We overhaul vertical hydro generators. The bearing oil pots need a new water-cooled ring oil cooler that lies in the oil round the shaft.

1. Duty: remove 14 kW with the oil at 50 °C and fresh river water arriving at up to 25 °C. We can supply 10 m³/h, and the cooler may lose no more than 0.5 bar of it.
2. Silt and leaves get past our strainers, so no water passage may be under 25 mm clear.
3. Working pressure is 7 bar. Each cooler is held at 1.5 times that for 30 minutes, shut off from the pump, before dispatch. Include the test fittings. Our pump takes an M18 x 1.5 hose nut.
4. Room: the pot is 1,780 mm inside, and bearing parts fill the middle out to 860 mm diameter. The oil stands 140 mm deep and must cover the cooling surface. Nothing may rise more than 230 mm above the floor in service.
5. It must be changed with the shaft in place. No single lift over 65 kg.
6. Two water pipes come down on opposite sides of the shaft; either may be the supply. They end in flat 100 mm square flanges with four 13.5 mm holes on a 100 mm circle. We make the last pipe lengths to suit your positions.
7. The pot floor is flat steel. We will tap it M10 to your drawing.
8. Oil runs from 0 to 80 °C. The generator turns at up to 1,000 rpm and shakes the pot.
9. We need 60 a year, at a works cost of no more than 5,500 euros each.
10. The maker is a general heat exchanger shop: welding, brazing, machining, sheet work, tube bending and expanding, with outside foundries, forges, platers, moulders and stockists.

---

**How much tube, and in how many passes**

I start with the surface. At 14 kW, 10 m³/h of water warms by about 1.2 K, so the mean difference to the oil is about 24.4 K. For slow oil over plain tube I assume 200 W/m²K. That asks for 14,000 / (200 × 24.4) = 2.9 m².

Finned tube would need less length, but it costs more and is awkward to clamp. The price aim points to plain tube, provided it fits.

The shaft stays in place, so the ring must part into two halves. With water pipes on opposite sides, each half can run from one pipe to the other, and the two share the flow. Running them in series would double both the speed and the length, for about eight times the pressure loss. Parallel it is, with 5 m³/h in each half. Water that enters at one end and leaves at the other needs an odd number of passes.

I take 35 x 2 mm tube. Its 31 mm bore gives 5 / 3,600 / 0.000755 = 1.84 m/s. Nine passes come to 14.7 m a half, 29.5 m in all, and π × 0.035 × 29.5 = 3.2 m². Without the two innermost passes I would have about 2.6 m², too little. A 28 x 1.5 tube on the same paths also gives 2.6 m², and runs at 2.8 m/s.

For the loss, friction over 14.7 m takes about 10 velocity heads, and eight return bends and the ends about 8 more. At 1.7 kPa each that is 0.3 bar.

The tube is 90/10 copper-nickel, which stands river water at up to 3 m/s. It conducts less well than copper, but 2 mm of it is about 1% of the heat resistance, so this costs nothing that matters. A 3 mm wall would add 12 kg to a half of about 55 kg and break the 65 kg limit. Pressure doesn't ask for it: at 10.5 bar the hoop stress is 1.05 × 35 / 4 = 9 MPa.

**Fitting nine tubes into the pot**

The room between the bearing parts and the pot wall is 460 mm. At a 54 mm pitch, nine tubes side by side span 8 × 54 + 35 = 467 mm, before any support. Three layers would stand about 169 mm high, above the oil. So I use two layers: five tubes below, at radii of 534 to 750 mm, and four above the outer ones. The 54 mm pitch leaves 19 mm between tubes for oil.

Water enters the second upper tube, works inward, drops to the innermost lower tube, works outward, and rises into the outermost upper tube. Inlet and outlet are therefore both near the outside of the upper layer. Each swings to its tee through a closer curve of 280 mm radius. The tees end up 668 and 719 mm from the shaft axis, which the site pipes can follow.

**Turning the water round**

A 180° turn at this pitch has a centreline radius of 27 mm, 0.77 of the tube's diameter. That is too tight to bend the tube itself. I cast the return bends in tin bronze CuSn12, which has no zinc to lose to the water and no aluminium to hinder brazing. Sand casting suits 840 close bends a year, and one pattern serves 14 of the 16 bends. The other two slope between the layers and span 76.4 mm.

Each socket is bored to 35.15 mm, a gap of 0.075 mm a side for silver filler, and is 18 mm deep. At the bends the tubes end in 55 mm straights, so that two of different radius enter one bend parallel. The tubes are three-roll bent, one radius to each row, plus the 280 mm curve on those that reach a tee. They lie flat, so the same pieces turned over build the other half.

**Holding thin tube without crushing it**

Five clamp stacks a half stand 32° apart. The longest tube span between them is 419 mm, and treated as a straight beam, full of water and in oil, it rings at about 300 Hz. Three stacks at 64° would bring it to about 75 Hz, close to four times running speed at 67 Hz.

Each stack is three steel bars with shallow round seats. The bars stand 22.5 mm apart, so the studs squeeze the tubes and never close bar on bar. M8 studs screw into the bottom bar: three long ones clamp both layers, and a short one holds the fifth lower tube through the middle bar.

At 4 N m a nut pulls 4 / (0.2 × 0.008) = 2,500 N. That is about 1.9 kN on each upper tube and 2.0 kN on each lower one, on average, and up to 2.7 kN on the most loaded. I estimate that a tube flattens at about 6 kN, so normal M8 torque is forbidden. The most loaded tube would reach that at about 9 N m (2.7 × 9 / 4 = 6 kN), which a hand spanner gives easily. So a steel sleeve 22 mm long stands round each stud in each gap between the bars, 70 in all. At 4 N m the tubes give by about 0.1 mm and the sleeves stay free. A nut pulled too hard closes the bars on them after about 0.5 mm, and the tubes keep over 30 mm clear. Two nested disc springs under each nut are pressed by 0.3 mm. Two tube diameters grow about 0.03 mm more than steel over 80 K, which the springs follow.

The bars, feet and sleeves are zinc-plated mild steel: they live in oil, and stainless would cost more for no gain. Seats are milled and holes drilled in sawn bar, and the sleeves are cut from 12 x 1.5 mm tube. Feet 16 mm high leave a way for cooled oil under the bundle.

**Tees that forgive a brazed coil**

A rolled and brazed coil won't end exactly at a flange. So the coil flanges are bored through and can slide 4 mm either way on the tube before brazing. Each tee is 57 x 3.5 mm stainless pipe with three welded flanges, whose seal faces and grooves are cut after welding, when the distortion is over. A 3.55 mm O-ring in a 2.7 mm groove is squeezed by 24%, and the faces close metal to metal. Four M12 bolts at 40 N m pull about 16.7 kN each, against 3.6 kN of water force on the whole joint at test.

The third face looks up to the site pipe. With 100 mm from tee centre to face it stands 197.5 mm above the floor; arms of 150 mm would break the height limit.

For the test, one plate carries a riser, gauge, ball valve and hose, and the other a vent plug. I buy these fittings, along with all fasteners, springs, O-rings and filler rings.

**Order of building**

Each layer's flat bends are brazed first, with filler that melts at 675 to 735 °C. The middle bars are laid loose between the layers, away from the torch. The two bends that join the layers follow, with filler that melts at 620 to 655 °C, so the first joints stay solid. The coil is washed and leak-tested, and the bars slide to their places. Bottom bars with the lower sleeves standing on them, feet, studs, upper sleeves, top bars, springs and nuts go on. Then the coil flanges are brazed in a fixture that holds the feet and two dummy tees. Last, the tees are bolted between the halves and the test fittings added.

**Check against the request**

- Heat, 14 kW: 200 × 3.2 × 24.4 gives 15.6 kW. The coefficient is assumed, so to be tested.
- Pressure loss, 0.5 bar: about 0.3 bar, to be tested.
- Clear passage, 25 mm: met, 31 mm at the narrowest with the test fittings off.
- Pressure, 7 bar working and 10.5 bar test: tube stress is low, 9 MPa at test against a yield of about 100 MPa; the joints are to be tested on every cooler, for the full 30 minutes. The valve shuts off the pump and leaves the gauge on the cooler. The hose has M18 x 1.5 nuts.
- Pot and bearing room: met. The feet reach 1,612 mm diameter outside, in a pot of 1,780 mm, and leave 958 mm inside for bearing parts of 860 mm.
- Oil cover, 140 mm: met, the upper tubes top out at 115 mm.
- Height, 230 mm: met, 197.5 mm with the test fittings off.
- Change with the shaft in place: missed, until there is a spreader to lift a half level. The ring does part into two halves of about 55 kg against 65 kg, once the water is blown out.
- Water pipes: met, two upward faces, 100 mm square with four 13.5 mm holes on a 100 mm circle; either may be the inlet.
- Pot floor: partly met, twenty flat feet, each with two 11 mm holes for M10. Forty M10 x 30 bolts with washers go in the box with each cooler; they aren't in my parts list and are still to be ordered. Through a 2 mm washer and the 16 mm foot, each reaches 12 mm into the floor. The drawing for tapping their holes is still to be made.
- 0 to 80 °C and shaking: to be tested; the springs and thread lock are there for it.
- 60 a year: not shown yet. The processes suit it, with no dedicated dies, but the shop hours have to be worked out, above all for 60 × 36 = 2,160 brazed joints.
- 5,500 euros: not costed. Plain tube, one main bend pattern and plated steel bars serve it, but bought parts, castings and labour must be priced before release.

Some weak spots stay open. There is no drain, so water is blown out with air before a half is lifted; full, it would weigh about 66 kg, over the limit. Under a 9 kg spreader only 65 - 55 - 9 = 1 kg of water may stay behind, so a blown-out half must be weighed, and a drain added if it holds more. The test vent leaves air in the upper tubes, so the cooler is flushed at full flow before the plates go on. The middle bars are trapped by the brazed coil. Hung on its single lifting eye, a half would tip. Before release, the lifting instructions must call for a proof-loaded spreader that clears the shaft, weighs under 9 kg with its slings, and holds the half level by the eye at its middle stack and a sling round the tubes at each end stack. Its shape has still to be worked out: the hook must hang over the half's centre of mass, close to the edge of the bearing parts, so I need the shaft's diameter and the free height above the pot. The model below doesn't have this spreader, and no half may be lifted by the eye alone. A careless fitter can still flatten a tube by about half a millimetre before the sleeves stop him, so the fitting instructions must call for a torque wrench set to 4 N m. And the sleeves stand loose by nearly as much, so the shaking test must also show that they don't wear the studs.

design.py (build123d, millimetres) builds the pieces and their assembly, and ends with product, the parts list, where each made piece names the folder of its shop programs. Its other words: bodies: what moves as one, the first standing still; joins: how the copies of a body hold; joints: a tree, each at 0 in the pose drawn; holds_by: the pair that keeps a setting, or hand, or load; flexible: thin and springy; order: each copy with the way it comes from, and how far; show: about six seconds of the product at work; part_of: the larger machine; yearly: how many are made in a year; spec: the ratings, loads, sizes and flows of such a product; tools: tool points with their payload.

FILE: design.py
"""Ring oil cooler for a hydro generator bearing: two mirrored nine-pass coils between two tees, on pressure test."""
from functools import partial
from math import cos, hypot, radians

from build123d import *


# Tubes: row 1 is the outermost. 29.5 m in all give 3.2 m2; 10 m3/h of water run at 1.84 m/s.
TUBE_D = 35
TUBE_WALL = 2
BORE = TUBE_D - 2 * TUBE_WALL
PITCH = 54  # between rows and between layers
ROW = {n: 750 - (n - 1) * PITCH for n in range(1, 6)}
ARC_END = 24.5  # degrees from the line of the tees
STRAIGHT = 55
TAIL_R, TAIL_ANGLE = 280, 21  # the closer curve that brings a tube square to its flange

# Return bends
BEND_D, SLEEVE_D, SLEEVE_L = 46, 44, 20
WIDE_SPAN = hypot(PITCH, PITCH)
WIDE_SLEEVE_L = SLEEVE_L + 4  # keeps this casting 3 clear of the one below it
SOCKET_D = TUBE_D + 0.15  # capillary gap for the silver braze
SOCKET_L = 18
BEAD = 3.5  # the fillet of filler at each mouth
LEAD_IN = 0.8

# Clamp stacks: the bars stand clear of each other, so the bolts squeeze the tubes.
# Each nut presses two nested disc springs by 0.3 (2500 N), and these follow as the tubes bed in or grow.
# A tube takes 1.2 to 2.7 kN (0.8 if it is 0.12 under size); held round by its close seats, it bears about 6 kN.
CLAMP_TORQUE = 4  # N m
STACK_STEP = 32  # degrees
STACKS = [side * (90 + n * STACK_STEP) for side in (1, -1) for n in range(-2, 3)]
BAR_W, BAR_H, MIDDLE_H = 25, 18, 28
SEAT_D = TUBE_D + 0.3  # squeezed by 0.1, the tube bears on the seats' flanks, 42 and 57 degrees from its crown
SEAT = 8
MIDDLE_SEAT = (MIDDLE_H + TUBE_D - PITCH) / 2
OVERHANG, INNER_OVERHANG = 21, 19
SOCKET_ROOM = 10  # from the short bolt to the top bar, for a socket on its nut
BOLT_R = [ROW[n] - PITCH / 2 for n in range(1, 4)] + [ROW[4] - INNER_OVERHANG - SOCKET_ROOM]
LONG_STUD, SHORT_STUD = 130, 80
LIFT_R = ROW[3]
EYE_POCKET = 7.5  # blind, 1 deeper than the eye's tip, so the seat below stays whole
FOOT_L, FOOT_W, FOOT_H, FOOT_HOLES = 80, 32, 16, 56
FOOT_OUT = 39
FOOT_R = (ROW[5] - FOOT_OUT, ROW[1] + FOOT_OUT)
TOP_ENDS = (ROW[4] - INNER_OVERHANG, ROW[1] + OVERHANG)
MIDDLE_ENDS = (ROW[5] - OVERHANG, ROW[1] + OVERHANG)
BOTTOM_ENDS = (FOOT_R[0] - FOOT_W / 2, FOOT_R[1] + FOOT_W / 2)
LOWER_ROWS = list(ROW.values())
UPPER_ROWS = LOWER_ROWS[:4]
LOWER_Z = FOOT_H + BAR_H - SEAT + TUBE_D / 2
UPPER_Z = LOWER_Z + PITCH
MIDDLE_Z = LOWER_Z + TUBE_D / 2 - MIDDLE_SEAT
TOP_Z = UPPER_Z + TUBE_D / 2 - SEAT

# Tees and square flanges: the raised faces are cut after welding, and close metal to metal
FLANGE_TORQUE = 40  # N m
PIPE_D = 57
PIPE_WALL = 3.5
PIPE_BORE = PIPE_D - 2 * PIPE_WALL
TEE_ARM = 100  # from the tee's centre to each seal face
BRANCH_HOLE = 46
SADDLE_TIP = 12  # above the run's axis
FLANGE_W, FLANGE_T = 100, 16
BOLT_CIRCLE = 100
RAISED_D, RAISED_H = 80, 2
PIPE_SOCKET_D, PIPE_SOCKET_L = PIPE_D + 0.4, 8
WELD_GAP = 1.5  # between a pipe's end and the floor of its socket
PIPE_END = TEE_ARM - RAISED_H - FLANGE_T + PIPE_SOCKET_L - WELD_GAP
TAKE_UP = 4  # a coil flange is bored through, and slides so far either way on its tube before brazing
TAIL_END = TEE_ARM + TAKE_UP
ORING_BORE, ORING_CORD = 60, 3.55
GROOVE_D, GROOVE_W, GROOVE_DEEP = 66.2, 5, 2.7  # ISO 3601 face groove; the ring is 1.4% larger, and so stays in it
INLET_X, OUTLET_X = ((ROW[n] - TAIL_R) * cos(radians(TAIL_ANGLE)) + TAIL_R for n in (2, 1))

# Standard parts: (thread, across flats, head height, nut height), ISO 273 holes, ISO 7089 washers
M8, M10, M12 = (8, 13, 5.3, 6.8), (10, 16, 6.4, 8.4), (12, 18, 7.5, 10.8)
HOLE_M8, HOLE_M10, HOLE_M12 = 9, 11, 13.5
WASHER_M10 = (10.5, 20, 2)
CLAMP_WASHER = (9.2, 18, 2.1)  # two DIN 2093 A18, nested: 2.4 high when free, drawn pressed and as one ring
STOP_SLEEVE = (HOLE_M8, 12, 22)  # 0.5 shorter than the gap between bars, which close on it before a tube is crushed
LIFTING_NUT = (10, 17, 0, 8)  # DIN 934
EYE_WASHER = (10.5, 30, 2.5)  # ISO 7093: seats the eye's collar and keeps its tip off the tube
EYE_RING, EYE_WIRE, EYE_COLLAR, EYE_SHANK = 35, 10, 25, 17  # DIN 580 M10
THREAD_M8, THREAD_M10, M18 = (M8[0], 1.25), (M10[0], 1.5), (18, 1.5)  # diameter and pitch
G12, G38, G14 = (20.955, 1.814), (16.662, 1.337), (13.157, 1.337)  # ISO 228 pipe threads

# Test rig: in the plant, the water pipes take the place of its two plates. The air is flushed out at full flow before these go on.
ADAPTER_T = 18
BLANK_BOSS = 6
PLUG_L, PLUG_SUNK = 10, 1
ENGAGED = 13  # of a 1/2 inch thread
RISER_L, NIPPLE_L, RIG_BORE = 90, 35, 14
FITTING_D, FITTING_ARM = 27, 25
VALVE_L, VALVE_D, VALVE_AF, BALL_D, STEM_D = 58, 31, 25, 24, 8
LEVER_ROOT, LEVER_H, LEVER_REACH, LEVER_W = 30, 46, 78, 15
UNION_H, UNION_STUD = 14, 11
HOSE_NUT, FERRULE_D, FERRULE_L = 22, 23, 34
HOSE_D, HOSE_BORE, HOSE_GRIP = 19, 9.5, 30  # EN 854 3TE: it may bend to R 70
HOSE_PATH = [(60, -139, 96), (136, -237, -17), (219, -304, -185), (421, -508, -328), (650, -749, -328),  # from the ferrule
             (749, -884, -392), (866, -1020, -453)]  # its far end lies on the floor, for the test pump
SIPHON_D, SIPHON_BORE, LOOP_R, LOOP_PITCH = 6.5, 4, 36, 8
LOOP_AT, SIPHON_L, SIPHON_NUT = 68, 138, 17
EXTENSION_L, GAUGE_STUD = 30, 11
GAUGE_D, GAUGE_BACK, GAUGE_FRONT, GAUGE_C = 55, 10, 18, 36
DIAL_D, DIAL_SUNK, DIAL_SWEEP, WINDOW_T = 47, 5, 270, 2
FULL_SCALE = 16  # bar
READING = 165  # degrees from zero: 9.8 bar
STEM_TURN, SIPHON_TURN, LOOP_LEAN = 122, -34, 16

UP = (Align.CENTER, Align.CENTER, Align.MIN)
DOWN = (Align.CENTER, Align.CENTER, Align.MAX)


def arc_angle(tail):
    return 180 - ARC_END - (TAIL_ANGLE if tail else ARC_END)


def tube_path(row, tail=False):
    """Centre line of a tube about the ring's centre; with a tail it runs on to a tee."""
    r = ROW[row]
    with BuildLine() as path:
        arc = CenterArc((0, 0), r, ARC_END, arc_angle(tail))
        Line(arc @ 0 - (arc % 0) * STRAIGHT, arc @ 0)
        if tail:
            curve = JernArc(arc @ 1, arc % 1, TAIL_R, TAIL_ANGLE)
            Line(curve @ 1, ((curve @ 1).X, TAIL_END))
        else:
            Line(arc @ 1, arc @ 1 + (arc % 1) * STRAIGHT)
    return path.wire(), Plane(arc @ 0 - (arc % 0) * STRAIGHT, x_dir=(0, 0, -1), z_dir=arc % 0)


def make_tube(row, tail=False):
    path, start = tube_path(row, tail)
    with BuildPart() as tube:
        with BuildSketch(start):
            Circle(TUBE_D / 2)
            Circle(BORE / 2, mode=Mode.SUBTRACT)
        sweep(path=path)
    return tube.part


def make_return_bend(span=PITCH, sleeve=SLEEVE_L):
    """The mouths lie on z = 0 and look up."""
    with BuildPart() as bend:
        with BuildSketch(Plane.XY.offset(-sleeve)), Locations((span / 2, 0)):
            Circle(BEND_D / 2)
            Circle(BORE / 2, mode=Mode.SUBTRACT)
        revolve(axis=Axis((0, 0, -sleeve), (0, 1, 0)), revolution_arc=180)
        with GridLocations(span, 0, 2, 1):
            Cylinder(SLEEVE_D / 2, sleeve, align=DOWN)
            Hole(BORE / 2, sleeve)
            CounterSinkHole(SOCKET_D / 2, SOCKET_D / 2 + LEAD_IN, SOCKET_L, 90)
    return bend.part


def make_braze_ring():
    """A ring of filler as it has run, on the mouth of a socket."""
    with BuildPart() as ring:
        with BuildSketch(Plane.XZ), Locations((SOCKET_D / 2, 0)):
            Polygon((0, 0), (BEAD, 0), (0, BEAD), align=None)
        revolve(axis=Axis.Z)
    return ring.part


def seated_bar(ends, high, seat, above=(), below=()):
    """A radial bar on z = 0, with tube seats in its top and its underside."""
    with BuildPart() as bar:
        with BuildSketch(Plane.XZ):
            with Locations((ends[0], 0)):
                Rectangle(ends[1] - ends[0], high, align=Align.MIN)
            with Locations(*[(r, high - seat + SEAT_D / 2) for r in above], *[(r, seat - SEAT_D / 2) for r in below]):
                Circle(SEAT_D / 2, mode=Mode.SUBTRACT)
        extrude(amount=BAR_W / 2, both=True)
    return bar.part


def make_bottom_bar():
    with BuildPart() as bar:
        add(seated_bar(BOTTOM_ENDS, BAR_H, SEAT, above=LOWER_ROWS))
        with Locations(*[(r, 0) for r in BOLT_R]):
            Hole(M8[0] / 2)  # tapped for the stud bolts
        with Locations(*[(r, 0) for r in FOOT_R]):
            Hole(HOLE_M10 / 2)
    return bar.part


def make_middle_bar():
    with BuildPart() as bar:
        add(seated_bar(MIDDLE_ENDS, MIDDLE_H, MIDDLE_SEAT, above=UPPER_ROWS, below=LOWER_ROWS))
        with Locations(*[(r, 0) for r in BOLT_R]):
            Hole(HOLE_M8 / 2)
    return bar.part


def make_top_bar():
    with BuildPart() as bar:
        add(seated_bar(TOP_ENDS, BAR_H, SEAT, below=UPPER_ROWS))
        with Locations(*[(r, 0) for r in BOLT_R[:3]]):
            Hole(HOLE_M8 / 2)
        with Locations((LIFT_R, 0, BAR_H)):
            Hole(HOLE_M10 / 2, EYE_POCKET)
    return bar.part


def make_foot():
    with BuildPart() as foot:
        Box(FOOT_W, FOOT_L, FOOT_H, align=UP)
        chamfer(foot.edges().group_by(Axis.Z)[-1], LEAD_IN)
        Hole(M10[0] / 2)
        with GridLocations(0, FOOT_HOLES, 1, 2):
            Hole(HOLE_M10 / 2)  # for M10 bolts into the oil pot
    return foot.part


def square_plate(thick, raised=0):
    """A four-bolt plate with its seal face on z = 0, looking down."""
    with BuildPart() as plate:
        with Locations((0, 0, raised)):
            Box(FLANGE_W, FLANGE_W, thick, align=UP)
        chamfer(plate.edges().filter_by(Plane.XY), LEAD_IN)
        if raised:
            Cylinder(RAISED_D / 2, raised, align=UP)
        with PolarLocations(BOLT_CIRCLE / 2, 4, 45):
            Hole(HOLE_M12 / 2)
    return plate.part


def make_coil_flange():
    with BuildPart() as flange:
        add(square_plate(FLANGE_T))
        with Locations((0, 0, FLANGE_T)):
            CounterSinkHole(SOCKET_D / 2, SOCKET_D / 2 + LEAD_IN, FLANGE_T, 90)
    return flange.part


def make_tee_flange():
    with BuildPart() as flange:
        add(square_plate(FLANGE_T, RAISED_H))
        Hole(PIPE_BORE / 2)
        with Locations((0, 0, RAISED_H + FLANGE_T)):
            CounterSinkHole(PIPE_SOCKET_D / 2, PIPE_SOCKET_D / 2 + LEAD_IN, PIPE_SOCKET_L, 90)
        with BuildSketch():
            Circle(GROOVE_D / 2)
            Circle(GROOVE_D / 2 - GROOVE_W, mode=Mode.SUBTRACT)
        extrude(amount=GROOVE_DEEP, mode=Mode.SUBTRACT)
    return flange.part


def make_tee_run():
    with BuildPart() as run:
        with BuildSketch(Plane.XZ):
            Circle(PIPE_D / 2)
            Circle(PIPE_BORE / 2, mode=Mode.SUBTRACT)
        extrude(amount=PIPE_END, both=True)
        Cylinder(BRANCH_HOLE / 2, PIPE_D, align=UP, mode=Mode.SUBTRACT)
    return run.part


def make_tee_branch():
    with BuildPart() as branch:
        with BuildSketch(Plane.XY.offset(SADDLE_TIP)):
            Circle(PIPE_D / 2)
            Circle(PIPE_BORE / 2, mode=Mode.SUBTRACT)
        extrude(amount=PIPE_END - SADDLE_TIP)
        Cylinder(PIPE_D / 2, 2 * PIPE_END, rotation=(90, 0, 0), mode=Mode.SUBTRACT)
    return branch.part


def make_adapter_plate():
    with BuildPart() as plate:
        add(square_plate(ADAPTER_T))
        Hole(G12[0] / 2)
    return plate.part


def make_blank_plate():
    with BuildPart() as plate:
        add(square_plate(FLANGE_T, BLANK_BOSS))
        Hole(G38[0] / 2)  # air vent
    return plate.part


# Bought parts

def hexagon(flats, z0, z1):
    with BuildPart() as prism:
        with Locations((0, 0, z0)):
            Cylinder(0.6 * flats, z1 - z0, align=UP)
        chamfer(prism.edges(), 0.11 * flats)
        with BuildSketch(Plane.XY.offset(z0)):
            RegularPolygon(flats / 2, 6, major_radius=False)
        extrude(amount=z1 - z0, mode=Mode.INTERSECT)
    return prism.part


def rod(d, z0, z1):
    return Solid.make_cylinder(d / 2, z1 - z0, Plane.XY.offset(z0))


def make_bolt(size, length):
    d, flats, head, _ = size
    with BuildPart() as bolt:
        Cylinder(d / 2, length, align=DOWN)
        chamfer(bolt.edges().group_by(Axis.Z)[0], 0.6)
        add(hexagon(flats, 0, head))
    return bolt.part


def make_stud(size, length):
    with BuildPart() as stud:
        Cylinder(size[0] / 2, length, align=DOWN)
        chamfer(stud.edges().filter_by(GeomType.CIRCLE), 0.6)
    return stud.part


def make_nut(size):
    d, flats, _, high = size
    with BuildPart() as nut:
        add(hexagon(flats, 0, high))
        Hole(d / 2)
    return nut.part


def make_sleeve(bore, d, length):
    """A washer, a stop sleeve or a pipe nipple."""
    with BuildPart() as sleeve:
        Cylinder(d / 2, length, align=UP)
        Hole(bore / 2)
    return sleeve.part


def make_o_ring():
    with BuildPart() as ring:
        Torus((ORING_BORE + ORING_CORD) / 2, ORING_CORD / 2)
    return ring.part


def make_eye_bolt():
    with BuildPart() as eye:
        add([rod(M10[0], -EYE_SHANK, 0), rod(EYE_COLLAR, 0, 7)])
        chamfer(eye.edges().group_by(Axis.Z)[-1], 3.5)
        with Locations((0, 0, (EYE_RING + EYE_WIRE) / 2 + 0.5)):
            Torus(EYE_RING / 2, EYE_WIRE / 2, rotation=(90, 0, 0))
    return eye.part


def make_vent_plug():
    with BuildPart() as plug:
        Cylinder(G38[0] / 2, PLUG_L, align=DOWN)
        with BuildSketch():
            RegularPolygon(4, 6, major_radius=False)
        extrude(amount=-PLUG_L / 2, mode=Mode.SUBTRACT)
    return plug.part


def make_pipe_tee():
    """Run along z, branch along x."""
    with BuildPart() as tee:
        add(rod(FITTING_D, -FITTING_ARM, FITTING_ARM))
        add(rod(FITTING_D - 1, 0, FITTING_ARM), rotation=(0, 90, 0))
        with Locations(*[Rot(0, a, 0) for a in (0, 90, 180)]):
            add(rod(FITTING_D + 2, FITTING_ARM - 4, FITTING_ARM))
            add(rod(G12[0], FITTING_ARM - ENGAGED, FITTING_ARM), mode=Mode.SUBTRACT)
        Hole(RIG_BORE / 2 + 1)
        add(rod(RIG_BORE, 0, FITTING_ARM), rotation=(0, 90, 0), mode=Mode.SUBTRACT)
    return tee.part


def make_valve_body():
    """Passage along z, stem along x, the ball's centre at the origin."""
    end = VALVE_L / 2
    with BuildPart() as body:
        Cylinder(VALVE_D / 2, VALVE_L - 20)
        fillet(body.edges().filter_by(GeomType.CIRCLE), 2)
        add([hexagon(VALVE_AF, -end, end), rod(VALVE_D + 2, -14, -8)])
        add(rod(2 * STEM_D, 0, LEVER_ROOT - 1.3), rotation=(0, 90, 0))
        Hole(RIG_BORE / 2)
        add([rod(G12[0], -end, ENGAGED - end), rod(G12[0], end - ENGAGED, end)], mode=Mode.SUBTRACT)
        Sphere(BALL_D / 2 + 0.15, mode=Mode.SUBTRACT)
        add(rod(STEM_D + 0.2, 0, LEVER_ROOT), rotation=(0, 90, 0), mode=Mode.SUBTRACT)
    return body.part


def make_valve_lever():
    """Ball, stem and cranked lever, shut; stem along z, lever and bore along x."""
    with BuildPart() as lever:
        Sphere(BALL_D / 2, rotation=(0, 0, 90))
        add([rod(STEM_D, 0, LEVER_ROOT + 8), hexagon(12, LEVER_ROOT + 1, LEVER_ROOT + 6)])
        Cylinder(RIG_BORE / 2, VALVE_L, rotation=(0, 90, 0), mode=Mode.SUBTRACT)
        with BuildSketch(Plane.XZ):
            side = [(-9, LEVER_ROOT), (10, LEVER_ROOT), (26, LEVER_H), (LEVER_REACH - 3, LEVER_H)]
            Polygon(*[(x, z - 1) for x, z in side], *[(x, z + 1) for x, z in side[::-1]], align=None)
        extrude(amount=LEVER_W / 2, both=True)
    return lever.part


def make_valve_grip():
    with BuildPart() as grip:
        with BuildSketch(Plane.XZ):
            side = [(18, (LEVER_ROOT + LEVER_H) / 2), (26, LEVER_H), (LEVER_REACH, LEVER_H)]
            Polygon(*[(x, z - 2.5) for x, z in side], *[(x, z + 2.5) for x, z in side[::-1]], align=None)
        extrude(amount=LEVER_W / 2 + 1.5, both=True)
        fillet(grip.edges().filter_by(Axis.Z).group_by(Axis.X)[-1], 6)
        add(make_valve_lever(), mode=Mode.SUBTRACT)
    return grip.part


def make_hose_union():
    with BuildPart() as union:
        add([rod(G12[0], -ENGAGED, 3), hexagon(22, 3, UNION_H - 1), rod(M18[0], UNION_H - 1, UNION_H + UNION_STUD)])
        Hole(HOSE_BORE / 2)
    return union.part


def make_hose_end():
    """Swivel nut and crimped ferrule; the hose leaves at z = 0."""
    rim = -FERRULE_L - HOSE_NUT
    with BuildPart() as end:
        with BuildSketch():
            Circle(FERRULE_D / 2)
            with PolarLocations(FERRULE_D / 2, 8):
                Rectangle(1.4, 5, mode=Mode.SUBTRACT)  # marks of the crimping jaws
        extrude(amount=-FERRULE_L)
        add([rod(14, rim, -FERRULE_L), hexagon(22, rim, -FERRULE_L - 3)])
        add([rod(M18[0], rim, rim + UNION_STUD), rod(HOSE_D, -HOSE_GRIP, 0)], mode=Mode.SUBTRACT)
        Hole(HOSE_BORE / 2)
    return end.part


def hose_path():
    with BuildLine() as path:
        last = Line((0, 0, -HOSE_GRIP), (0, 0, 0))
        for point in HOSE_PATH:
            last = TangentArc(last @ 1, point, tangent=last % 1)
        Line(last @ 1, last @ 1 + (last % 1) * HOSE_GRIP)
    return path.wire()


def make_hose():
    with BuildPart() as hose:
        with BuildSketch(Plane.XY.offset(-HOSE_GRIP)):
            Circle(HOSE_D / 2)
            Circle(HOSE_BORE / 2, mode=Mode.SUBTRACT)
        sweep(path=hose_path())
    return hose.part


def make_siphon():
    """Along z from the pipe tee's mouth; the loop stands out toward -x and steps aside along y."""
    nut = SIPHON_L - SIPHON_NUT
    with BuildPart() as siphon:
        with BuildLine():
            lead = Line((0, 0, 6), (0, 0, LOOP_AT))
            out = TangentArc(lead @ 1, (-2 * LOOP_R, LOOP_PITCH / 2, LOOP_AT), tangent=lead % 1)
            back = TangentArc(out @ 1, (0, LOOP_PITCH, LOOP_AT), tangent=out % 1)
            Line(back @ 1, (0, LOOP_PITCH, nut))
        with BuildSketch(Plane.XY.offset(6)):
            Circle(SIPHON_D / 2)
            Circle(SIPHON_BORE / 2, mode=Mode.SUBTRACT)
        sweep()
        add([rod(G12[0], -ENGAGED, 0), hexagon(22, 0, 6)])
        add(rod(SIPHON_BORE + 1, -ENGAGED, 6), mode=Mode.SUBTRACT)
        with Locations((0, LOOP_PITCH)):
            add(hexagon(17, nut, SIPHON_L))
            add([rod(SIPHON_BORE + 1, nut, SIPHON_L), rod(G14[0], SIPHON_L - GAUGE_STUD, SIPHON_L)], mode=Mode.SUBTRACT)
    return siphon.part


def make_gauge_extension():
    with BuildPart() as extension:
        add([rod(G14[0], -GAUGE_STUD, 12), hexagon(14, 3, 10), hexagon(17, 12, EXTENSION_L)])
        add(rod(G14[0], EXTENSION_L - GAUGE_STUD, EXTENSION_L), mode=Mode.SUBTRACT)
        Hole(SIPHON_BORE / 2)
    return extension.part


def make_gauge_case():
    """The dial looks along z, the stem points to -y."""
    with BuildPart() as case:
        add([rod(GAUGE_D - 4, -GAUGE_BACK, GAUGE_FRONT), rod(GAUGE_D, GAUGE_FRONT - 7, GAUGE_FRONT)])
        fillet(case.edges().group_by(Axis.Z)[0] + case.edges().group_by(Axis.Z)[-1], 2)
        add(rod(DIAL_D, GAUGE_FRONT - DIAL_SUNK, GAUGE_FRONT), mode=Mode.SUBTRACT)
        with Locations(Location((0, -GAUGE_C, 0), (-90, 0, 0))):
            Box(14, 14, GAUGE_C, align=UP)
            add([rod(G14[0], -GAUGE_STUD, 0), rod(10, GAUGE_C, GAUGE_C + GAUGE_D / 2)])  # stud and filling plug
            add(rod(SIPHON_BORE, -GAUGE_STUD, 0), mode=Mode.SUBTRACT)
    return case.part


def make_gauge_dial():
    with BuildPart() as dial:
        with BuildSketch(Plane.XY.offset(GAUGE_FRONT - DIAL_SUNK)):
            Circle(DIAL_D / 2)
            with PolarLocations(DIAL_D / 2 - 4, 17, 90 - DIAL_SWEEP / 2, DIAL_SWEEP, endpoint=True):
                Rectangle(3.5, 0.6, mode=Mode.SUBTRACT)
        extrude(amount=0.5)
    return dial.part


def make_gauge_pointer():
    with BuildPart() as pointer:
        with BuildSketch(Plane.XY.offset(GAUGE_FRONT - DIAL_SUNK + 0.7)):
            Circle(2.5)
            Polygon((-1.4, -11), (1.4, -11), (0.3, 19), (-0.3, 19), align=None, rotation=DIAL_SWEEP / 2 - READING)
        extrude(amount=0.5)
    return pointer.part


def make_gauge_window():
    with BuildPart() as window:
        with BuildSketch(Plane.XY.offset(GAUGE_FRONT - 1)):
            Circle(DIAL_D / 2)
        extrude(amount=-WINDOW_T)
    return window.part


# Places. The back half (+y) comes first in every list, and the inlet tee (-x) before the outlet tee.

def tube_way(end, side):
    """The way in which the straight tube ends point."""
    return Vector(end, 0).rotate(Axis.Z, end * side * (ARC_END - 90))


def mouth(end, side, row, z):
    """Where a tube enters its socket."""
    return Vector(end * ROW[row], 0, z).rotate(Axis.Z, end * side * ARC_END) + tube_way(end, side) * (STRAIGHT - SOCKET_L)


def bend_place(side, end, *tubes):
    """A return bend on two tubes, each given as (row, height)."""
    a, b = (mouth(end, side, *tube) for tube in tubes)
    return Plane((a + b) / 2, x_dir=b - a, z_dir=-tube_way(end, side)).location


def on_mouths(bends):
    return [Plane(mouth(end, side, *tube), z_dir=-tube_way(end, side)).location for side in (1, -1) for end, *tubes in bends for tube in tubes]


def on_stacks(radii, z):
    return [Rot(0, 0, angle) * Pos(r, 0, z) for angle in STACKS for r in radii]


def on_corners(faces, z):
    return [face * Pos(0, 0, z) * corner for face in faces for corner in PolarLocations(BOLT_CIRCLE / 2, 4, -45)]


# The water runs through upper rows 2 to 4, lower rows 5 to 1, then upper row 1.
# (end, tube, tube) for each bend
FLAT_BENDS = [(-1, (5, LOWER_Z), (4, LOWER_Z)), (-1, (3, LOWER_Z), (2, LOWER_Z)),
              (1, (4, LOWER_Z), (3, LOWER_Z)), (1, (2, LOWER_Z), (1, LOWER_Z)),
              (1, (2, UPPER_Z), (3, UPPER_Z)), (-1, (3, UPPER_Z), (4, UPPER_Z))]
UPRIGHT_BEND, WIDE_BEND = (-1, (1, LOWER_Z), (1, UPPER_Z)), (1, (4, UPPER_Z), (5, LOWER_Z))
CLOSE_BENDS = [*FLAT_BENDS, UPRIGHT_BEND]
FLIP = Rot(180, 0, 0)
HALVES = [Rot(), FLIP]
TEES = [Pos(-INLET_X, 0, UPPER_Z), Pos(OUTLET_X, 0, UPPER_Z)]
SIDE_FACES = [tee * Rot(-90 * side, 0, 0) * Pos(0, 0, TEE_ARM) for side in (1, -1) for tee in TEES]
TOP_FACES = [tee * Pos(0, 0, TEE_ARM) for tee in TEES]
FLANGE_BACK = RAISED_H + FLANGE_T
SIDE_HEADS = [SIDE_FACES[0] * Pos(0, 0, -FLANGE_BACK) * FLIP, SIDE_FACES[1] * Pos(0, 0, FLANGE_T),
              SIDE_FACES[2] * Pos(0, 0, FLANGE_T), SIDE_FACES[3] * Pos(0, 0, -FLANGE_BACK) * FLIP]
LIFTING_SEATS = on_stacks([LIFT_R], TOP_Z + BAR_H)
EYE = LIFTING_SEATS[2] * Pos(0, 0, LIFTING_NUT[3] + EYE_WASHER[2]) * Rot(0, 0, 60)
RISER = TOP_FACES[0] * Pos(0, 0, ADAPTER_T - ENGAGED)
FITTING = RISER * Pos(0, 0, RISER_L - ENGAGED + FITTING_ARM)
NIPPLE = FITTING * Pos(0, 0, FITTING_ARM - ENGAGED)
VALVE = NIPPLE * Pos(0, 0, NIPPLE_L - ENGAGED + VALVE_L / 2) * Rot(0, 0, STEM_TURN)
LEVER = VALVE * Plane.YZ.location
UNION = Pos(VALVE.position) * Pos(0, 0, VALVE_L / 2)
HOSE = UNION * Pos(0, 0, UNION_H + HOSE_NUT + FERRULE_L)
HOSE_FAR = HOSE * Plane(HOSE_PATH[-1], z_dir=-(hose_path() % 1)).location
SIPHON = FITTING * Rot(0, 0, SIPHON_TURN) * Rot(0, 90, 0) * Pos(0, 0, FITTING_ARM) * Rot(0, 0, LOOP_LEAN)
EXTENSION = SIPHON * Pos(0, LOOP_PITCH, SIPHON_L) * Rot(0, 0, -LOOP_LEAN)
GAUGE = EXTENSION * Pos(0, 0, EXTENSION_L + GAUGE_C) * Rot(90, 0, 0)

if __name__ == "__main__":
    arc = {row: make_tube(row) for row in ROW}
    inlet_tube, outlet_tube = make_tube(2, tail=True), make_tube(1, tail=True)
    close_bend, wide_bend = make_return_bend(), make_return_bend(WIDE_SPAN, WIDE_SLEEVE_L)
    lower, upper = ([Pos(0, 0, z) * half for half in HALVES] for z in (LOWER_Z, UPPER_Z))
    washer_seats = on_stacks(BOLT_R[:3], TOP_Z + BAR_H) + on_stacks(BOLT_R[3:], MIDDLE_Z + MIDDLE_H)

    def at(places, piece):
        return [place * piece for place in places]

    assembly = Compound(children=[
        *at(on_stacks([0], FOOT_H), make_bottom_bar()),  # Bottom bar
        *at(on_stacks([0], MIDDLE_Z), make_middle_bar()),  # Middle bar
        *at(on_stacks([0], TOP_Z), make_top_bar()),  # Top bar
        *at(on_stacks(FOOT_R, 0), make_foot()),  # Foot
        *at(lower, arc[1]),  # Arc 1
        *at(lower, arc[2]),  # Arc 2
        *at(lower + upper, arc[3]),  # Arc 3
        *at(lower + upper, arc[4]),  # Arc 4
        *at(lower, arc[5]),  # Arc 5
        *at(upper, inlet_tube),  # Inlet tube
        *at(upper, Rot(0, 180, 0) * outlet_tube),  # Outlet tube
        *[bend_place(side, *bend) * close_bend for side in (1, -1) for bend in CLOSE_BENDS],  # Close bend
        *[bend_place(side, *WIDE_BEND) * wide_bend for side in (1, -1)],  # Wide bend
        *at(on_mouths(FLAT_BENDS), make_braze_ring()),  # First braze
        *at(on_mouths([UPRIGHT_BEND, WIDE_BEND]), make_braze_ring()),  # Second braze
        *at(SIDE_FACES, make_coil_flange()),  # Coil flange
        *at(TEES, make_tee_run()),  # Tee run
        *at(TEES, make_tee_branch()),  # Tee branch
        *at(SIDE_FACES + TOP_FACES, FLIP * make_tee_flange()),  # Tee flange
        *at(SIDE_FACES + TOP_FACES, Pos(0, 0, ORING_CORD / 2 - GROOVE_DEEP) * make_o_ring()),  # O-ring
        *at(on_stacks(BOLT_R[:3], FOOT_H + LONG_STUD), make_stud(M8, LONG_STUD)),  # Long clamp bolt, thread lock
        *at(on_stacks(BOLT_R[3:], FOOT_H + SHORT_STUD), make_stud(M8, SHORT_STUD)),  # Short clamp bolt, thread lock
        *at(on_stacks(BOLT_R, FOOT_H + BAR_H) + on_stacks(BOLT_R[:3], MIDDLE_Z + MIDDLE_H), make_sleeve(*STOP_SLEEVE)),  # Stop sleeve
        *at(washer_seats, make_sleeve(*CLAMP_WASHER)),  # Clamp washer
        *at(washer_seats, Pos(0, 0, CLAMP_WASHER[2]) * make_nut(M8)),  # Clamp nut, thread lock
        *at(on_stacks(FOOT_R, FOOT_H + BAR_H), make_sleeve(*WASHER_M10)),  # Foot washer
        *at(on_stacks(FOOT_R, FOOT_H + BAR_H + WASHER_M10[2]), make_bolt(M10, 35)),  # Foot bolt, thread lock
        *at(LIFTING_SEATS, make_nut(LIFTING_NUT)),  # Lifting nut
        EYE * FLIP * make_sleeve(*EYE_WASHER),  # Eye washer-1
        EYE * make_eye_bolt(),  # Eye bolt-1
        *at(on_corners(SIDE_HEADS, 0) + on_corners(TOP_FACES[:1], ADAPTER_T), make_bolt(M12, 50)),  # Flange bolt
        *at(on_corners(TOP_FACES[1:], BLANK_BOSS + FLANGE_T), make_bolt(M12, 55)),  # Blank bolt
        *at(on_corners(SIDE_HEADS, -FLANGE_T - FLANGE_BACK), FLIP * make_nut(M12)),  # Flange nut, thread lock
        *at(on_corners(TOP_FACES, -FLANGE_BACK), FLIP * make_nut(M12)),  # Plate nut
        TOP_FACES[0] * make_adapter_plate(),  # Adapter plate-1
        TOP_FACES[1] * make_blank_plate(),  # Blank plate-1
        TOP_FACES[1] * Pos(0, 0, BLANK_BOSS + FLANGE_T - PLUG_SUNK) * make_vent_plug(),  # Vent plug-1
        RISER * make_sleeve(RIG_BORE, G12[0], RISER_L),  # Riser-1
        FITTING * Rot(0, 0, SIPHON_TURN) * make_pipe_tee(),  # Pipe tee-1
        NIPPLE * make_sleeve(RIG_BORE, G12[0], NIPPLE_L),  # Nipple-1
        VALVE * make_valve_body(),  # Valve body-1
        LEVER * make_valve_lever(),  # Valve lever-1
        LEVER * make_valve_grip(),  # Valve grip-1
        UNION * make_hose_union(),  # Hose union-1
        *at([HOSE, HOSE_FAR], make_hose_end()),  # Hose end
        HOSE * make_hose(),  # Hose-1
        SIPHON * make_siphon(),  # Siphon-1
        EXTENSION * make_gauge_extension(),  # Gauge extension-1
        GAUGE * make_gauge_case(),  # Gauge case-1
        GAUGE * make_gauge_dial(),  # Gauge dial-1
        GAUGE * make_gauge_pointer(),  # Gauge pointer-1
        GAUGE * make_gauge_window(),  # Gauge window-1
    ])


def names(piece, first, last=None):
    return [f"{piece}-{n}" for n in range(first, (last or first) + 1)]


def put(copies, way=(0, 0, 1), travel=150):
    return {"put": copies, "from": list(way), "travel": travel}


def axis_of(place):
    return Plane(place).z_dir


def thread(male, size, start, end):
    """Its ends are heights on the z axis, or points."""
    start, end = (p if isinstance(p, tuple) else (0, 0, p) for p in (start, end))
    return {"male": male, "d": size[0], "pitch": size[1], "from": start, "to": end}


def of_half(h, piece, count, after=0):
    return names(piece, after + count * (h - 1) + 1, after + count * h)


def tubes_of(h):
    arcs = {(row, LOWER_Z): f"Arc {row}-{h}" for row in ROW} | {(row, UPPER_Z): f"Arc {row}-{h + 2}" for row in (3, 4)}
    return arcs | {(1, UPPER_Z): f"Outlet tube-{h}", (2, UPPER_Z): f"Inlet tube-{h}"}


def brazed(h):
    """Each return bend of half h: its name, its end of the coil, and the tube in each of its two rings of filler."""
    rings = iter(of_half(h, "First braze", 12) + of_half(h, "Second braze", 4))
    bends = zip([*of_half(h, "Close bend", 7), f"Wide bend-{h}"], [*CLOSE_BENDS, WIDE_BEND])
    return [(bend, end, {next(rings): tubes_of(h)[tube] for tube in pair}) for bend, (end, *pair) in bends]


def half_steps(h, side):
    own = partial(of_half, h)
    bends = [put(copies, tube_way(end, side), 30) for bend, end, rings in brazed(h) for copies in (list(rings), [bend])]
    return [
        # The coil is brazed, washed and leak-tested in a bare steel jig. Each layer is brazed by itself;
        # the two bends between the layers follow, with a filler that has run before the first begins to melt.
        # The filler goes on beforehand as rings, so no rod has to pass between the sockets.
        {"group": f"lower layer {h}", "steps": [put([f"Arc {row}-{h}" for row in ROW]), *bends[:8]]},
        {"group": f"upper layer {h}", "steps": [put([f"Inlet tube-{h}", f"Arc 3-{h + 2}", f"Arc 4-{h + 2}"]), *bends[8:12]]},
        put([f"@lower layer {h}"]),
        put(own("Middle bar", 5)) | {"note": "lay them loose and side by side at mid-arc, over 500 from the torch"},
        put([f"@upper layer {h}"]), put([f"Outlet tube-{h}"]), *bends[12:],
        # The lower sleeves stand on the bottom bars as these come up.
        {"group": f"bottom bars {h}", "steps": [put(own("Bottom bar", 5)), put(own("Stop sleeve", 20))]},
        put([f"@bottom bars {h}"], (0, 0, -1)) | {"note": "first slide the middle bars round to their places, on the cold, tested coil"},
        put(own("Foot", 10), (0, 0, -1)), put(own("Foot washer", 10)), put(own("Foot bolt, thread lock", 10)),
        put(own("Long clamp bolt, thread lock", 15) + own("Short clamp bolt, thread lock", 5)),
        put(own("Stop sleeve", 15, 40)),
        {"group": f"top bars {h}", "steps": [put(own("Top bar", 5)), put(own("Lifting nut", 5))]},
        put([f"@top bars {h}"]), put(own("Clamp washer", 15) + own("Clamp washer", 5, 30)),
        put(own("Clamp nut, thread lock", 15)), put(own("Clamp nut, thread lock", 5, 30)),
        # The ring fixture holds the feet, and the flanges on two dummy tees; the tails are set to them and brazed, 175 from any clamp.
        put(own("Coil flange", 2), (0, -side, 0), 30)]


def tee_steps(t):
    faces = [(n, axis_of(face)) for n, face in enumerate(SIDE_FACES + TOP_FACES, 1)][t - 1::2]
    return [put([f"Tee run-{t}"]), put([f"Tee branch-{t}"]),
            *[put([f"{piece}-{n}"], way, 30) for piece in ("Tee flange", "O-ring") for n, way in faces]]


def corner_steps(piece, n, way, travel, faces=SIDE_FACES):
    """Four bolts or nuts of seal face n; on the tee's side they come in between the flanges, two from each side."""
    four = names(piece, 4 * n + 1, 4 * n + 4)
    if way.dot(axis_of(faces[n])) > 0:
        return [put(four, way, travel)]
    return [{"put": pair, "path": [way * travel, (x, 0, 0)]} for pair, x in ((four[:2], 60), (four[2:], -60))]


def made(material, finish, *pieces):
    return {p: {"folder": p.lower().replace(" ", "_"), "material": material, "finish": finish} for p in pieces}


def bought(name, material, finish, grams, *threads):
    return {"bought": name, "material": material, "finish": finish, "grams": grams, "threads": list(threads)}


WORKING_BAR = 7
TEST_BAR = 1.5 * WORKING_BAR
BALL_VALVE = "ball valve G1/2, female, two-piece, stainless, lever, DN 15, 63 bar"
PRESSURE_GAUGE = "glycerine-filled pressure gauge, stainless case 55, 0 to 16 bar, G1/4 below"
TEST_HOSE = "hydraulic hose assembly EN 854 3TE DN10, 2 x M18 x 1.5 (L), 1750 mm, 110 bar"
STAINLESS, DULL = "stainless steel 304", "#756e64 stainless steel"
COPPER_NICKEL = "copper-nickel C70600"  # CuNi10Fe1Mn tube to EN 12451, which bears water at 3 m/s
BRONZE = "bronze CuSn12"  # has no zinc to lose to the water, and no aluminium to hinder the braze

product = {
    "name": "Hydro generator ring oil cooler",
    "yearly": 60,
    "part_of": "hydro generator bearing",
    "pieces": {
        **made(COPPER_NICKEL, "#ad907e copper", *[f"Arc {row}" for row in ROW], "Inlet tube", "Outlet tube"),
        **made(BRONZE, "#a89a68 bronze", "Close bend", "Wide bend"),
        **made("mild steel S235", "zinc steel", "Bottom bar", "Middle bar", "Top bar", "Foot", "Stop sleeve"),
        **made(STAINLESS, DULL, "Coil flange", "Tee flange", "Tee run", "Tee branch", "Adapter plate", "Blank plate"),
        "First braze": bought(f"brazing ring {TUBE_D}, ISO 17672 Ag 244, melts at 675 to 735 C", "silver brazing alloy", "#c2b47c brass", 6.6),
        "Second braze": bought(f"brazing ring {TUBE_D}, ISO 17672 Ag 156, melts at 620 to 655 C", "silver brazing alloy", "#c2b47c brass", 6.8),
        "O-ring": {"bought": f"ORING {ORING_BORE}x{ORING_CORD}", "material": "rubber NBR"},
        "Long clamp bolt, thread lock": {"bought": f"ROD M8x{LONG_STUD}"},
        "Short clamp bolt, thread lock": {"bought": f"ROD M8x{SHORT_STUD}"},
        "Clamp washer": bought("disc spring DIN 2093 A, 18 x 9.2 x 1, two nested, 2500 N, zinc flake", "spring steel 51CrV4", "zinc steel", 3),
        "Clamp nut, thread lock": {"bought": "ISO4032 M8"},
        "Foot washer": {"bought": "ISO7089 M10"},
        "Foot bolt, thread lock": {"bought": "ISO4017 M10x35"},
        "Flange bolt": {"bought": "ISO4017 M12x50"},
        "Blank bolt": {"bought": "ISO4017 M12x55"},
        "Flange nut, thread lock": {"bought": "ISO4032 M12"},
        "Plate nut": {"bought": "ISO4032 M12"},
        # the lifting nut is plated with its bar, after welding
        "Lifting nut": bought("hexagon nut DIN934 M10, unplated, for welding", "mild steel S235", "zinc steel", 10, thread(False, THREAD_M10, 0, LIFTING_NUT[3])),
        "Eye washer": bought("large washer ISO7093 M10, 10.5 x 30 x 2.5", "zinc steel", "zinc steel", 12),
        "Eye bolt": bought("eye bolt DIN580 M10, 230 kg, steel C15E, zinc-plated", "forged steel C15E", "zinc steel", 93,
                           thread(True, THREAD_M10, -EYE_SHANK, 0)),
        # pipe threads are sealed with PTFE tape; it is left undrawn, and the R tapers are drawn parallel
        "Vent plug": bought("taper screw plug DIN906 R3/8, stainless, hexagon socket 8", STAINLESS, "stainless steel", 14,
                            thread(True, G38, 0, -PLUG_L)),
        "Riser": bought(f"barrel nipple R1/2 x {RISER_L}, stainless", STAINLESS, DULL, 130,
                        thread(True, G12, 0, ENGAGED + 3), thread(True, G12, RISER_L - ENGAGED - 3, RISER_L)),
        "Nipple": bought(f"close nipple R1/2 x {NIPPLE_L}, stainless", STAINLESS, DULL, 40, thread(True, G12, 0, NIPPLE_L)),
        "Pipe tee": bought("pipe tee G1/2, female, stainless", STAINLESS, DULL, 120,
                           thread(False, G12, -FITTING_ARM, ENGAGED - FITTING_ARM), thread(False, G12, FITTING_ARM, FITTING_ARM - ENGAGED),
                           thread(False, G12, (FITTING_ARM, 0, 0), (FITTING_ARM - ENGAGED, 0, 0))),
        "Valve body": bought(BALL_VALVE, STAINLESS, "stainless steel", 170,
                             thread(False, G12, -VALVE_L / 2, ENGAGED - VALVE_L / 2), thread(False, G12, VALVE_L / 2, VALVE_L / 2 - ENGAGED)),
        "Valve lever": bought(BALL_VALVE, STAINLESS, "stainless steel", 60),
        "Valve grip": bought(BALL_VALVE, "PVC", "#2a62c0 plastic", 5),
        "Hose union": bought("straight male union R1/2 to M18 x 1.5, stainless", STAINLESS, DULL, 65,
                             thread(True, G12, -ENGAGED, 3), thread(True, M18, UNION_H - 1, UNION_H + UNION_STUD)),
        "Hose end": bought(TEST_HOSE, STAINLESS, "stainless steel", 60,
                           thread(False, M18, -FERRULE_L - HOSE_NUT, UNION_STUD - FERRULE_L - HOSE_NUT)),
        "Hose": bought(TEST_HOSE, "rubber NBR with textile braid", "black rubber", 550) | {"flexible": True},
        "Siphon": bought("gauge siphon, pigtail, G1/2 male to G1/4 female, stainless", STAINLESS, "stainless steel", 130,
                         thread(True, G12, -ENGAGED, 0), thread(False, G14, (0, LOOP_PITCH, SIPHON_L), (0, LOOP_PITCH, SIPHON_L - GAUGE_STUD))),
        "Gauge extension": bought("gauge extension G1/4 male to female, brass", "brass", "brass", 45,
                                  thread(True, G14, -GAUGE_STUD, 3), thread(False, G14, EXTENSION_L, EXTENSION_L - GAUGE_STUD)),
        "Gauge case": bought(PRESSURE_GAUGE, STAINLESS, "stainless steel", 130, thread(True, G14, (0, -GAUGE_C, 0), (0, -GAUGE_C - GAUGE_STUD, 0))),
        "Gauge dial": bought(PRESSURE_GAUGE, "aluminium", "white paint", 2.5),
        "Gauge pointer": bought(PRESSURE_GAUGE, "aluminium", "black paint", 0.2),
        "Gauge window": bought(PRESSURE_GAUGE, "PC", "clear", 4),
    },
    "bodies": {"cooler": [], "lever": ["Valve lever-1", "Valve grip-1"], "pointer": ["Gauge pointer-1"]},
    "joins": [
        # silver-brazed by torch; the stainless flanges take a nickel-bearing filler, fed into their lead-in
        *[[piece, tube, "solder"] for h in (1, 2) for bend, _, rings in brazed(h) for ring, tube in rings.items() for piece in (bend, ring)],
        *[[f"Coil flange-{n}", tube, "solder"] for n, tube in enumerate(["Inlet tube-1", "Outlet tube-1", "Inlet tube-2", "Outlet tube-2"], 1)],
        # TIG welded; the beads are left undrawn
        *[[f"Tee branch-{t}", f"Tee run-{t}", "weld"] for t in (1, 2)],
        *[[f"Tee flange-{t + n}", f"Tee {pipe}-{t}", "weld"] for t in (1, 2) for n, pipe in ((0, "run"), (2, "run"), (4, "branch"))],
        *[[f"Lifting nut-{n}", f"Top bar-{n}", "weld"] for n in range(1, len(STACKS) + 1)],
        *[["Hose-1", end, "crimp"] for end in names("Hose end", 1, 2)],
        ["Gauge window-1", "Gauge case-1", "crimp"],  # under the rolled bezel
    ],
    "joints": [  # seats, stop lug and Bourdon tube are inside the bought valve and gauge, and left undrawn
        {"name": "valve", "type": "hinge", "on": "cooler", "moves": "lever", "at": LEVER.position, "axis": axis_of(LEVER),
         "range": [0, 90], "holds_by": ["Valve body-1", "Valve lever-1"]},
        {"name": "gauge", "type": "hinge", "on": "cooler", "moves": "pointer", "at": GAUGE.position, "axis": -axis_of(GAUGE),
         "range": [-READING, DIAL_SWEEP - READING], "holds_by": "load"},
    ],
    "order": [
        {"group": "back half", "steps": half_steps(1, 1)}, put(["@back half"]),
        {"group": "inlet tee", "steps": tee_steps(1)}, put(["@inlet tee"], (0, -1, 0), 30),
        {"group": "outlet tee", "steps": tee_steps(2)}, put(["@outlet tee"], (0, -1, 0), 30),
        {"group": "front half", "steps": half_steps(2, -1)}, put(["@front half"], (0, -1, 0), 100),
        put(["Eye washer-1"]), put(["Eye bolt-1"]),
        *[step for n, head in enumerate(SIDE_HEADS)
          for step in corner_steps("Flange bolt", n, axis_of(head), 52) + corner_steps("Flange nut, thread lock", n, -axis_of(head), 20)],
        put(["Adapter plate-1", "Blank plate-1"]),
        put(names("Flange bolt", 17, 20) + names("Blank bolt", 1, 4)),
        *[step for n in (0, 1) for step in corner_steps("Plate nut", n, Vector(0, 0, -1), 18, TOP_FACES)],
        put(["Vent plug-1"]), put(["Riser-1"]), put(["Pipe tee-1"]), put(["Nipple-1"]),
        put(["Valve body-1", "Valve lever-1", "Valve grip-1"]), put(["Hose union-1"]),
        put(["Siphon-1"], axis_of(SIPHON), 30), put(["Gauge extension-1"], axis_of(SIPHON), 30),
        put(["Gauge case-1", "Gauge dial-1", "Gauge pointer-1", "Gauge window-1"], axis_of(SIPHON), 30),
        put(["Hose end-1", "Hose-1", "Hose end-2"]),
    ],
    "show": [
        {"move": {"valve": 90}, "seconds": 1}, {"move": {"gauge": -READING}, "seconds": 1.5},
        {"move": {"gauge": DIAL_SWEEP * TEST_BAR / FULL_SCALE - READING}, "seconds": 2.5}, {"move": {"valve": 0}, "seconds": 1},
    ],
    "spec": {
        "celsius": [0, 80],
        "rpm": 1000,  # of the generator that shakes it; nothing on the cooler turns
        "grams": 124000,  # dry, with the test rig
        "cooling": "oil bath to water",
        "newton_metres": {"Clamp nut, thread lock": CLAMP_TORQUE, "Flange nut, thread lock": FLANGE_TORQUE, "Plate nut": FLANGE_TORQUE},
        # The ring is moved in halves only. Unbolted, a half (55 kg) is first drawn 10 outward on its feet, off the O-rings.
        # It then hangs level on three plumb legs from a spreader, which is still to be designed: a round sling about the bundle at each end stack, and the eye,
        # which takes 40% along its axis and is moved to the middle nut of the half that is lifted.
        "swap": {"pull": [0, 1, 0], "grip": "Bottom bar-3", "live": False, "tools": True},
        "mates": [["Tee flange-5", f"PCD {BOLT_CIRCLE}"], ["Tee flange-6", f"PCD {BOLT_CIRCLE}"], ["Foot-1", f"holes {FOOT_HOLES}"],
                  ["Adapter plate-1", "G1/2"], ["Blank plate-1", "G3/8"]],
        "flows": [  # in service, once the test plates are off; then on test
            {"of": "water", "bar": WORKING_BAR, "in": TOP_FACES[0].position - (0, 0, 5), "out": TOP_FACES[1].position - (0, 0, 5), "bore": 30},
            {"of": "water", "bar": TEST_BAR, "in": UNION.position, "out": RISER.position, "open": {"valve": 90}, "shut": {"valve": 0}, "bore": 8},
        ],
        "loads": [{"in": copy, "bar": TEST_BAR} for copy in ("Arc 1-1", "Close bend-1", "Wide bend-1", "Tee run-1")]
        + [{"on": "Eye bolt-1", "newtons": 1000, "way": [0, 0, 1], "at": EYE.position + (0, 0, EYE_RING)}],  # about twice the weight of a half
    },
}
